Subject: Rear clevis bracket for our small air cylinders

Hello,

We build small assembly machines and need a rear clevis bracket for round ISO 6432 air cylinders of 8 and 10 mm bore. The cylinder drives a lever or flap, so its tail must be free to swing or the rod gets bent. We use about 20,000 a year. Please supply a complete kit apart from the frame screws.

The tail of the cylinder is flat-sided, 8 d13 wide (7.74 to 7.96 mm), with a 4 H9 cross hole. The cylinder's rear cap starts 6 mm from the centre of that hole. Our frames have two M4 threads 12.5 mm apart, in line with the swing, and we use ordinary socket head cap screws (head 7 mm across). The pivot must sit 24 mm above the frame, centred between the screws.

The cylinder must swing at least 75 degrees each way from square to the frame, with less than 0.8 mm of sideways float at the pivot. Air is normally at 6 bar and can reach 10. At 10 bar, pushing or pulling, we want a factor of at least 1.5 against permanent bending. Expect up to 50 swings a minute in halls with oil mist and some condensation.

Brackets stand side by side, so stay within 19 mm across the swing and 25 mm along it. Many ride on moving slides: keep the kit under 20 g. A fitter must be able to take the cylinder off with hand tools, leaving the bracket on the frame.

We are aiming for about 1 dollar a kit, tooling included. Your maker would be our usual press and turning shop. It cannot harden steel, and the budget covers two press tools at most.

Regards,
Machine purchasing

The designer's answer:

**What the cylinder and the frame ask for**

The larger bore sets the load: 10 mm at 10 bar gives π/4 × 10² × 1.0 = 79 N as a push. A pull is less by the rod's area, but I take it as 79 N too. The direction turns with the cylinder, from square to the frame to nearly along it. The frame fixes the pivot height of 24 mm and the screw pitch of 12.5 mm. The cylinder fixes the 8 mm tail, the 4 mm hole and the cap 6 mm from the pivot. The thickness, outline, pin retention and way of making are mine to choose.

**Design decisions**

1. **One U of sheet, with the tail between two ears.** An aluminium channel, extruded and sawn to length, would also give two ears and a floor. Every piece would then need its ears milled to clear the cap, and four holes drilled. At 20,000 a year and 1 dollar a kit, that machining is what I want to avoid. Two separate angles sharing the frame screws would leave the fitter to line up the pivot holes. One pressed U has neither problem, and two press tools can make it.

2. **Sheet 2 mm thick.** The thrust itself is easy on the ears. The bad case is a misaligned bracket, where the thrust ends up sideways on one ear. At the root that gives 79 × 21.5 / (21 × 2² / 6) = 121 MPa, just under the 140 MPa least yield of DC01. In 1.5 mm sheet, where the root sits 0.5 mm lower, it would be 221 MPa and the ear would stay bent. In 3 mm sheet the kit would weigh about 25 g, over the 20 g limit.

3. **Gap 8.3 mm, with tight bends.** The widest tail is 7.96 mm, so it enters freely. The narrowest is 7.74 mm, which leaves 0.56 mm of float. The screw heads must also lie flat on the floor between the bends. With an inside radius of 0.5 mm the flat is 8.3 − 2 × 0.5 = 7.3 mm, enough for a 7 mm head. A 1 mm radius would need a gap of at least 9 mm, and the float would reach 1.26 mm. So the bends are coined to 0.5 mm, and low-carbon DC01 is chosen because it is ductile. This is still tighter than the half thickness usually advised for this steel.

4. **Ears that taper from the whole base to a round nose.** The nose has a radius of 5.5 mm about the pivot, 0.5 mm short of the cap. Play in the two pin fits takes up about 0.1 mm of that. The flanks lean 12.7 degrees, so the cap stays clear until it lies along a flank, at 77 degrees of swing. Square-cornered ears would catch the cap early in the swing. Parallel ears only 11 mm wide would clear it, but the sideways case would then give 232 MPa at the root.

5. **Base 21 mm long.** Two 4.5 mm clearance holes at 12.5 mm pitch, with one sheet thickness of metal beyond each, come to 12.5 + 4.5 + 2 × 2 = 21 mm. That web is the least I want beside a pierced hole.

6. **A plain pin held by two E-clips.** An M4 socket head screw with a locknut would measure about 4 + 12.3 + 5 = 21.3 mm across, over the 19 mm limit. A riveted pin would not come out for service. A headless pin with a clip at each end is 16.5 mm long and comes out once one clip is off, given room beside the bracket to draw it.

7. **Pin from drawn 4 h9 bar in stainless steel 303.** The bar's own surface runs in the 4 H9 tail, so the diameter needs no machining. Stainless steel needs no plating on the running surface, and 303 cuts freely. Treating the thrust as a point load at mid-span, bending is 79 × 10.3 / 4 / 6.19 = 33 MPa. Shear is 79 / 2 / 12.4 = 3 MPa.

8. **Pivot holes pierced at 4.1 mm.** The pin is 3.98 mm. Zinc of about 0.008 mm a side leaves 0.1 mm of play, so the pin turns by hand. Bearing pressure in each ear is 39.5 / (3.98 × 2) = 5 MPa, low enough to go without bushes, which would add cost.

9. **Grooves set for loose clips.** The inner groove walls are 12.9 mm apart and the ears measure 12.3 mm over their outer faces. The pin can drift 0.6 to 0.7 mm in all, which absorbs scatter in the strip and the bends. The clips only stop drift; they carry no thrust.

**Making 20,000 kits with two press tools**

- **Bracket, blank:** a one-station die cuts it from DC01 coil, with the bend lines across the rolling direction to help the tight bends. The rounded die-side edge faces outwards and the burr inwards, so the stretched side of the bend has no burr to start a crack.
- **Bracket, form and holes:** the second tool wipes up both ears and coins the bends. It then pierces all four holes, those in the ears by cams. Piercing after forming keeps the pivot holes in line and stops the bends from distorting the floor holes.
- **Bracket, finish:** tumbled, then zinc plated, so the cut edges are covered too.
- **Pivot pin:** chamfered, grooved and parted off in one chucking, which holds the groove spacing. It is then tumbled and passivated.
- **E-clips:** bought to DIN 6799, size 2.3, because the shop cannot harden spring steel.

**Fitting it to the machine**

1. Screw the bracket to the frame while the floor is open, with its ears in the plane of swing. Centre it on the screws: the heads have only 0.15 mm a side before they touch the bends, and there is no room for washers.
2. Press one clip onto the pin and grease the pin.
3. Hold the tail between the ears and push the pin through. In a tight row, do this and step 4 before the next bracket goes on.
4. Press on the second clip and check that all its prongs are seated.
5. Connect the rod and try the whole swing by hand before turning on the air.

**Check against the brief**

- **Frame and cylinder interfaces:** met. Pivot at 24 mm, holes at 12.5 mm pitch, and a 3.98 mm pin for the 4 H9 hole.
- **Swing of 75 degrees each way:** met; clear to 77 degrees.
- **Sideways float under 0.8 mm:** met at 0.56 mm with the narrowest tail, provided the press tool holds the gap under 8.54 mm at the pivot.
- **Factor of 1.5 at 10 bar:** met at about 1.75 with the thrust in the plane of swing. The worst place is the floor at one screw, when a slanting pull tips the bracket about the end of its base. That screw holds 79 × 26.2 / 16.75 = 124 N. Half of that goes to each ear, 5.15 mm away. Even if only a 6 mm strip of the floor carries it, the stress is 62 × 5.15 / (6 × 2² / 6) = 80 MPa, against 140 MPa.
- **Room:** met; 17.2 mm across the swing, counting the pin's drift, and 21 mm along it.
- **Mass under 20 g:** met at about 17 g.
- **Removal with hand tools:** missed in a row at 19 mm spacing, where the next bracket blocks the pin. Where about 15 mm is free beyond the end of the pin, it is met: one clip comes off and the pin pushes out. Question for the buyer before release: can the brackets stand 32 mm apart, centre to centre (16.5 + 15 = 31.5 mm)? If not, a pivot that frees the tail without drawing a long pin sideways has to be worked out first, and it may cost more than this pin and its clips. The model doesn't have such a pivot yet; it still shows the plain pin held by two E-clips.
- **50 swings a minute:** to be tested. The steel holes have no bushes and will wear, and impact at the end of the stroke is not in the figures above. It has to be worked out before release, from the moving mass and speed, which the buyer must give.
- **Oil mist and condensation:** to be tested, with zinc on the bracket and clips and a stainless pin.
- **1 dollar a kit:** not costed. The pressed bracket, the pin at bar diameter and the standard clips serve it, but prices for the parts, plating and both press tools still have to be added up per kit.

Two other weak spots remain. The tight bends may crack on the outside, so they must be inspected at tool try-out and with each new coil. If they crack, the sheet must change to a more ductile grade such as DC04. Load along the pin is not rated: the full thrust on one ear comes close to yield, so alignment at fitting matters. The factor there is 140 / 121 = 1.16, short of 1.5. The side load that misalignment can really bring has to be worked out before release; above 61 N on one ear, the ears must be made stronger.

design.py (build123d, millimetres) builds the pieces and their assembly, and ends with product, the parts list, where each made piece names the folder of its shop programs. Its other words: bodies: what moves as one, the first standing still; joins: how the copies of a body hold; joints: a tree, each at 0 in the pose drawn; flexible: thin and springy; stops: copies that meet at the end of a range; order: each copy with the way it comes from, and how far; show: about six seconds of the product at work; stands: false if it is held, hung or bolted down; mounted: what a wall, door or bench holds; part_of: the larger machine; carries: the load of its use; yearly: how many are made in a year; spec: the ratings, loads, sizes and flows of such a product.

FILE: design.py
"""Rear clevis bracket for a round ISO 6432 air cylinder, with its pivot pin and two E-clips."""
from math import asin, atan2, degrees, hypot

from build123d import *


# The cylinder: rear eye to ISO 6432, bores 8 and 10
EYE_W = 8
PIVOT_D = 4
EYE_L = 6  # from the pivot to the face of the rear cap
SWING = 75  # degrees each way
THRUST = 79  # N, a 10 mm bore at 10 bar

# Bracket
SHEET = 2
GAP = EYE_W + 0.3
WIDTH = GAP + 2 * SHEET
BEND_R = 0.5  # coined tight, so that an ISO 4762 M4 head lies flat between the bends
BASE_L = 21
PIVOT_H = 24
NOSE_R = EYE_L - 0.5  # clears the cylinder's rear cap with all play taken up
ROOT_H = SHEET + BEND_R  # the bend ends and the taper begins
EAR_L = PIVOT_H - ROOT_H
TAPER = degrees(atan2(BASE_L / 2, EAR_L) - asin(NOSE_R / hypot(BASE_L / 2, EAR_L)))
EAR_HOLE_D = PIVOT_D + 0.1  # as pierced, with room for the zinc
ROLLOVER_R = 0.4  # the die side of the blank, which lies outside
MOUNT_D = 4.5  # ISO 273 clearance for M4
MOUNT_PITCH = 12.5

# E-clip, DIN 6799 size 2.3
CLIP_D = 6
CLIP_T = 0.6
MOUTH_W = 1.94
MOUTH_FLARE = 15
RELIEF_D = 4.6
RELIEF_FROM, RELIEF_TO = 85, 155  # degrees from the mouth
RELIEF_R = 0.35
TIP_R = 0.4

# Pivot pin
PIN_D = PIVOT_D - 0.02  # 4 h9 bar as drawn: it runs in the plated ears and in the 4 H9 eye
PIN_L = 16.5
PIN_CHAMFER = 0.25
GROOVE_D = 2.3  # DIN 6799
GROOVE_W = CLIP_T + 0.05
GROOVE_SPAN = WIDTH + 0.6  # between the inner walls, with room for the scatter of strip and bends
GROOVE_Z = (GROOVE_SPAN + GROOVE_W) / 2
END_PLAY = 2 * GROOVE_Z - CLIP_T - WIDTH


def make_bracket():
    """The mounting face lies on z = 0, and the pivot runs along x."""
    with BuildPart() as bracket:
        # Side outline: the base, and an ear that tapers to a round nose
        with BuildSketch(Plane.YZ):
            with BuildLine():
                end = Polyline((0, 0), (BASE_L / 2, 0), (BASE_L / 2, ROOT_H))
                nose = CenterArc((0, PIVOT_H), NOSE_R, TAPER, 90 - TAPER)
                Line(end @ 1, nose @ 0)
                mirror(about=Plane.YZ)
            make_face()
        extrude(amount=WIDTH / 2, both=True)
        # Rollover round the outer face of each ear
        for face in bracket.faces().filter_by(Axis.X):
            fillet(face.edges().sort_by(Axis.Z)[1:], ROLLOVER_R)
        # The U of one thickness, whose gap takes the cylinder's eye
        with BuildSketch(Plane.XZ):
            RectangleRounded(WIDTH, 2 * PIVOT_H, BEND_R + SHEET, align=(Align.CENTER, Align.MIN))
            offset(amount=-SHEET, mode=Mode.SUBTRACT)
        extrude(amount=BASE_L, both=True, mode=Mode.INTERSECT)
        # Pivot holes, pierced in line after forming
        with Locations(Plane.YZ * Pos(0, PIVOT_H)):
            Hole(EAR_HOLE_D / 2)
        # Mounting holes
        with GridLocations(0, MOUNT_PITCH, 1, 2):
            Hole(MOUNT_D / 2)
    return bracket.part


def make_pivot_pin():
    """It lies along z, with its middle at the origin."""
    with BuildPart() as pin:
        Cylinder(PIN_D / 2, PIN_L)
        chamfer(pin.edges().filter_by(GeomType.CIRCLE), PIN_CHAMFER)
        with BuildSketch(Plane.XY.offset(-GROOVE_Z), Plane.XY.offset(GROOVE_Z)):
            Circle(PIN_D)
            Circle(GROOVE_D / 2, mode=Mode.SUBTRACT)
        extrude(amount=GROOVE_W / 2, both=True, mode=Mode.SUBTRACT)
    return pin.part


def make_e_clip():
    """It lies on z = 0, and its mouth opens toward +x."""
    with BuildPart() as clip:
        with BuildSketch() as ring:
            Circle(CLIP_D / 2)
            # Two reliefs leave three prongs
            with BuildSketch(mode=Mode.SUBTRACT) as reliefs:
                Polygon((0, 0), *[Vector(CLIP_D, 0).rotate(Axis.Z, a) for a in (RELIEF_FROM, RELIEF_TO)], align=None)
                Circle(RELIEF_D / 2, mode=Mode.INTERSECT)
                fillet(reliefs.vertices().sort_by_distance((0, 0))[1:], RELIEF_R)
                mirror(about=Plane.XZ)
            Circle(GROOVE_D / 2, mode=Mode.SUBTRACT)
            # The flared mouth leads the prongs over the bottom of the groove
            lip = Vector(GROOVE_D / 2, 0).rotate(Axis.Z, degrees(asin(MOUTH_W / GROOVE_D)))
            flare = lip + Vector(CLIP_D, 0).rotate(Axis.Z, MOUTH_FLARE)
            Polygon(flare, lip, (lip.X, -lip.Y), (flare.X, -flare.Y), align=None, mode=Mode.SUBTRACT)
            fillet(ring.vertices().group_by(Axis.X)[-1], TIP_R)
        extrude(amount=CLIP_T)
    return clip.part


PIVOT = Vector(-PIVOT_H, 0, PIN_L / 2)

if __name__ == "__main__":
    e_clip = make_e_clip()
    assembly = Compound(children=[
        Location((0, 0, PIVOT.Z + END_PLAY / 2), (0, -90, 0)) * make_bracket(),  # Bracket-1
        Location(PIVOT) * make_pivot_pin(),  # Pivot pin-1
        Location(PIVOT + (0, 0, GROOVE_Z - CLIP_T / 2)) * e_clip,  # E-clip-1
        Location(PIVOT - (0, 0, GROOVE_Z + CLIP_T / 2)) * e_clip,  # E-clip-2
    ])

product = {
    "name": "Rear clevis bracket for an ISO 6432 air cylinder",
    "yearly": 20000,
    "pieces": {
        "Bracket": {"folder": "bracket", "material": "steel DC01", "finish": "zinc steel"},
        "Pivot pin": {"folder": "pivot_pin", "material": "stainless steel 303", "finish": "stainless steel"},
        "E-clip": {"bought": f"DIN6799 {GROOVE_D}", "material": "spring steel", "finish": "zinc steel", "flexible": True},
    },
    "bodies": {"bracket": ["Bracket-1"], "pin": ["Pivot pin-1", "E-clip-1", "E-clip-2"]},
    "joins": [["E-clip-1", "Pivot pin-1", "snap"], ["E-clip-2", "Pivot pin-1", "snap"]],
    "joints": [{"name": "swing", "type": "turn-slide", "on": "bracket", "moves": "pin", "at": list(PIVOT), "axis": [0, 0, 1],
                "range": [0, END_PLAY]}],
    "stops": [
        {"joint": "swing.slide", "at": 0, "between": ["E-clip-1", "Bracket-1"]},
        {"joint": "swing.slide", "at": END_PLAY, "between": ["E-clip-2", "Bracket-1"]},
    ],
    "order": [
        {"put": ["Bracket-1"]},
        {"group": "clipped pin", "steps": [
            {"put": ["Pivot pin-1"]},
            {"put": ["E-clip-1"], "from": [-1, 0, 0], "travel": CLIP_D},
        ]},
        {"put": ["@clipped pin"], "from": [0, 0, 1], "travel": PIN_L},
        {"put": ["E-clip-2"], "from": [-1, 0, 0], "travel": NOSE_R + CLIP_D},
    ],
    "show": [
        {"move": {"swing.turn": SWING}, "seconds": 1.5},
        {"move": {"swing.turn": -SWING}, "seconds": 3},
        {"move": {"swing.turn": 0}, "seconds": 1.5},
    ],
    "carries": [{"on": ["Pivot pin-1"], "newtons": THRUST, "way": [1, 0, 0]}],
    "stands": False,
    "mounted": ["Bracket-1"],
    "part_of": "pneumatic cylinder drive",
    "spec": {
        "size": [PIVOT_H + NOSE_R, BASE_L, PIN_L],
        "grams": 17,
        # It takes the cylinder's rear eye only, and has no hole for the threaded nose
        "mates": [["Bracket-1", "mini bracket 10", list(PIVOT), [0, 0, 1]], ["Bracket-1", f"holes {MOUNT_PITCH}"]],
        "loads": [{"on": "Pivot pin-1", "newtons": THRUST, "way": way, "at": list(PIVOT)} for way in ([-1, 0, 0], [0, 1, 0])],
    },
}
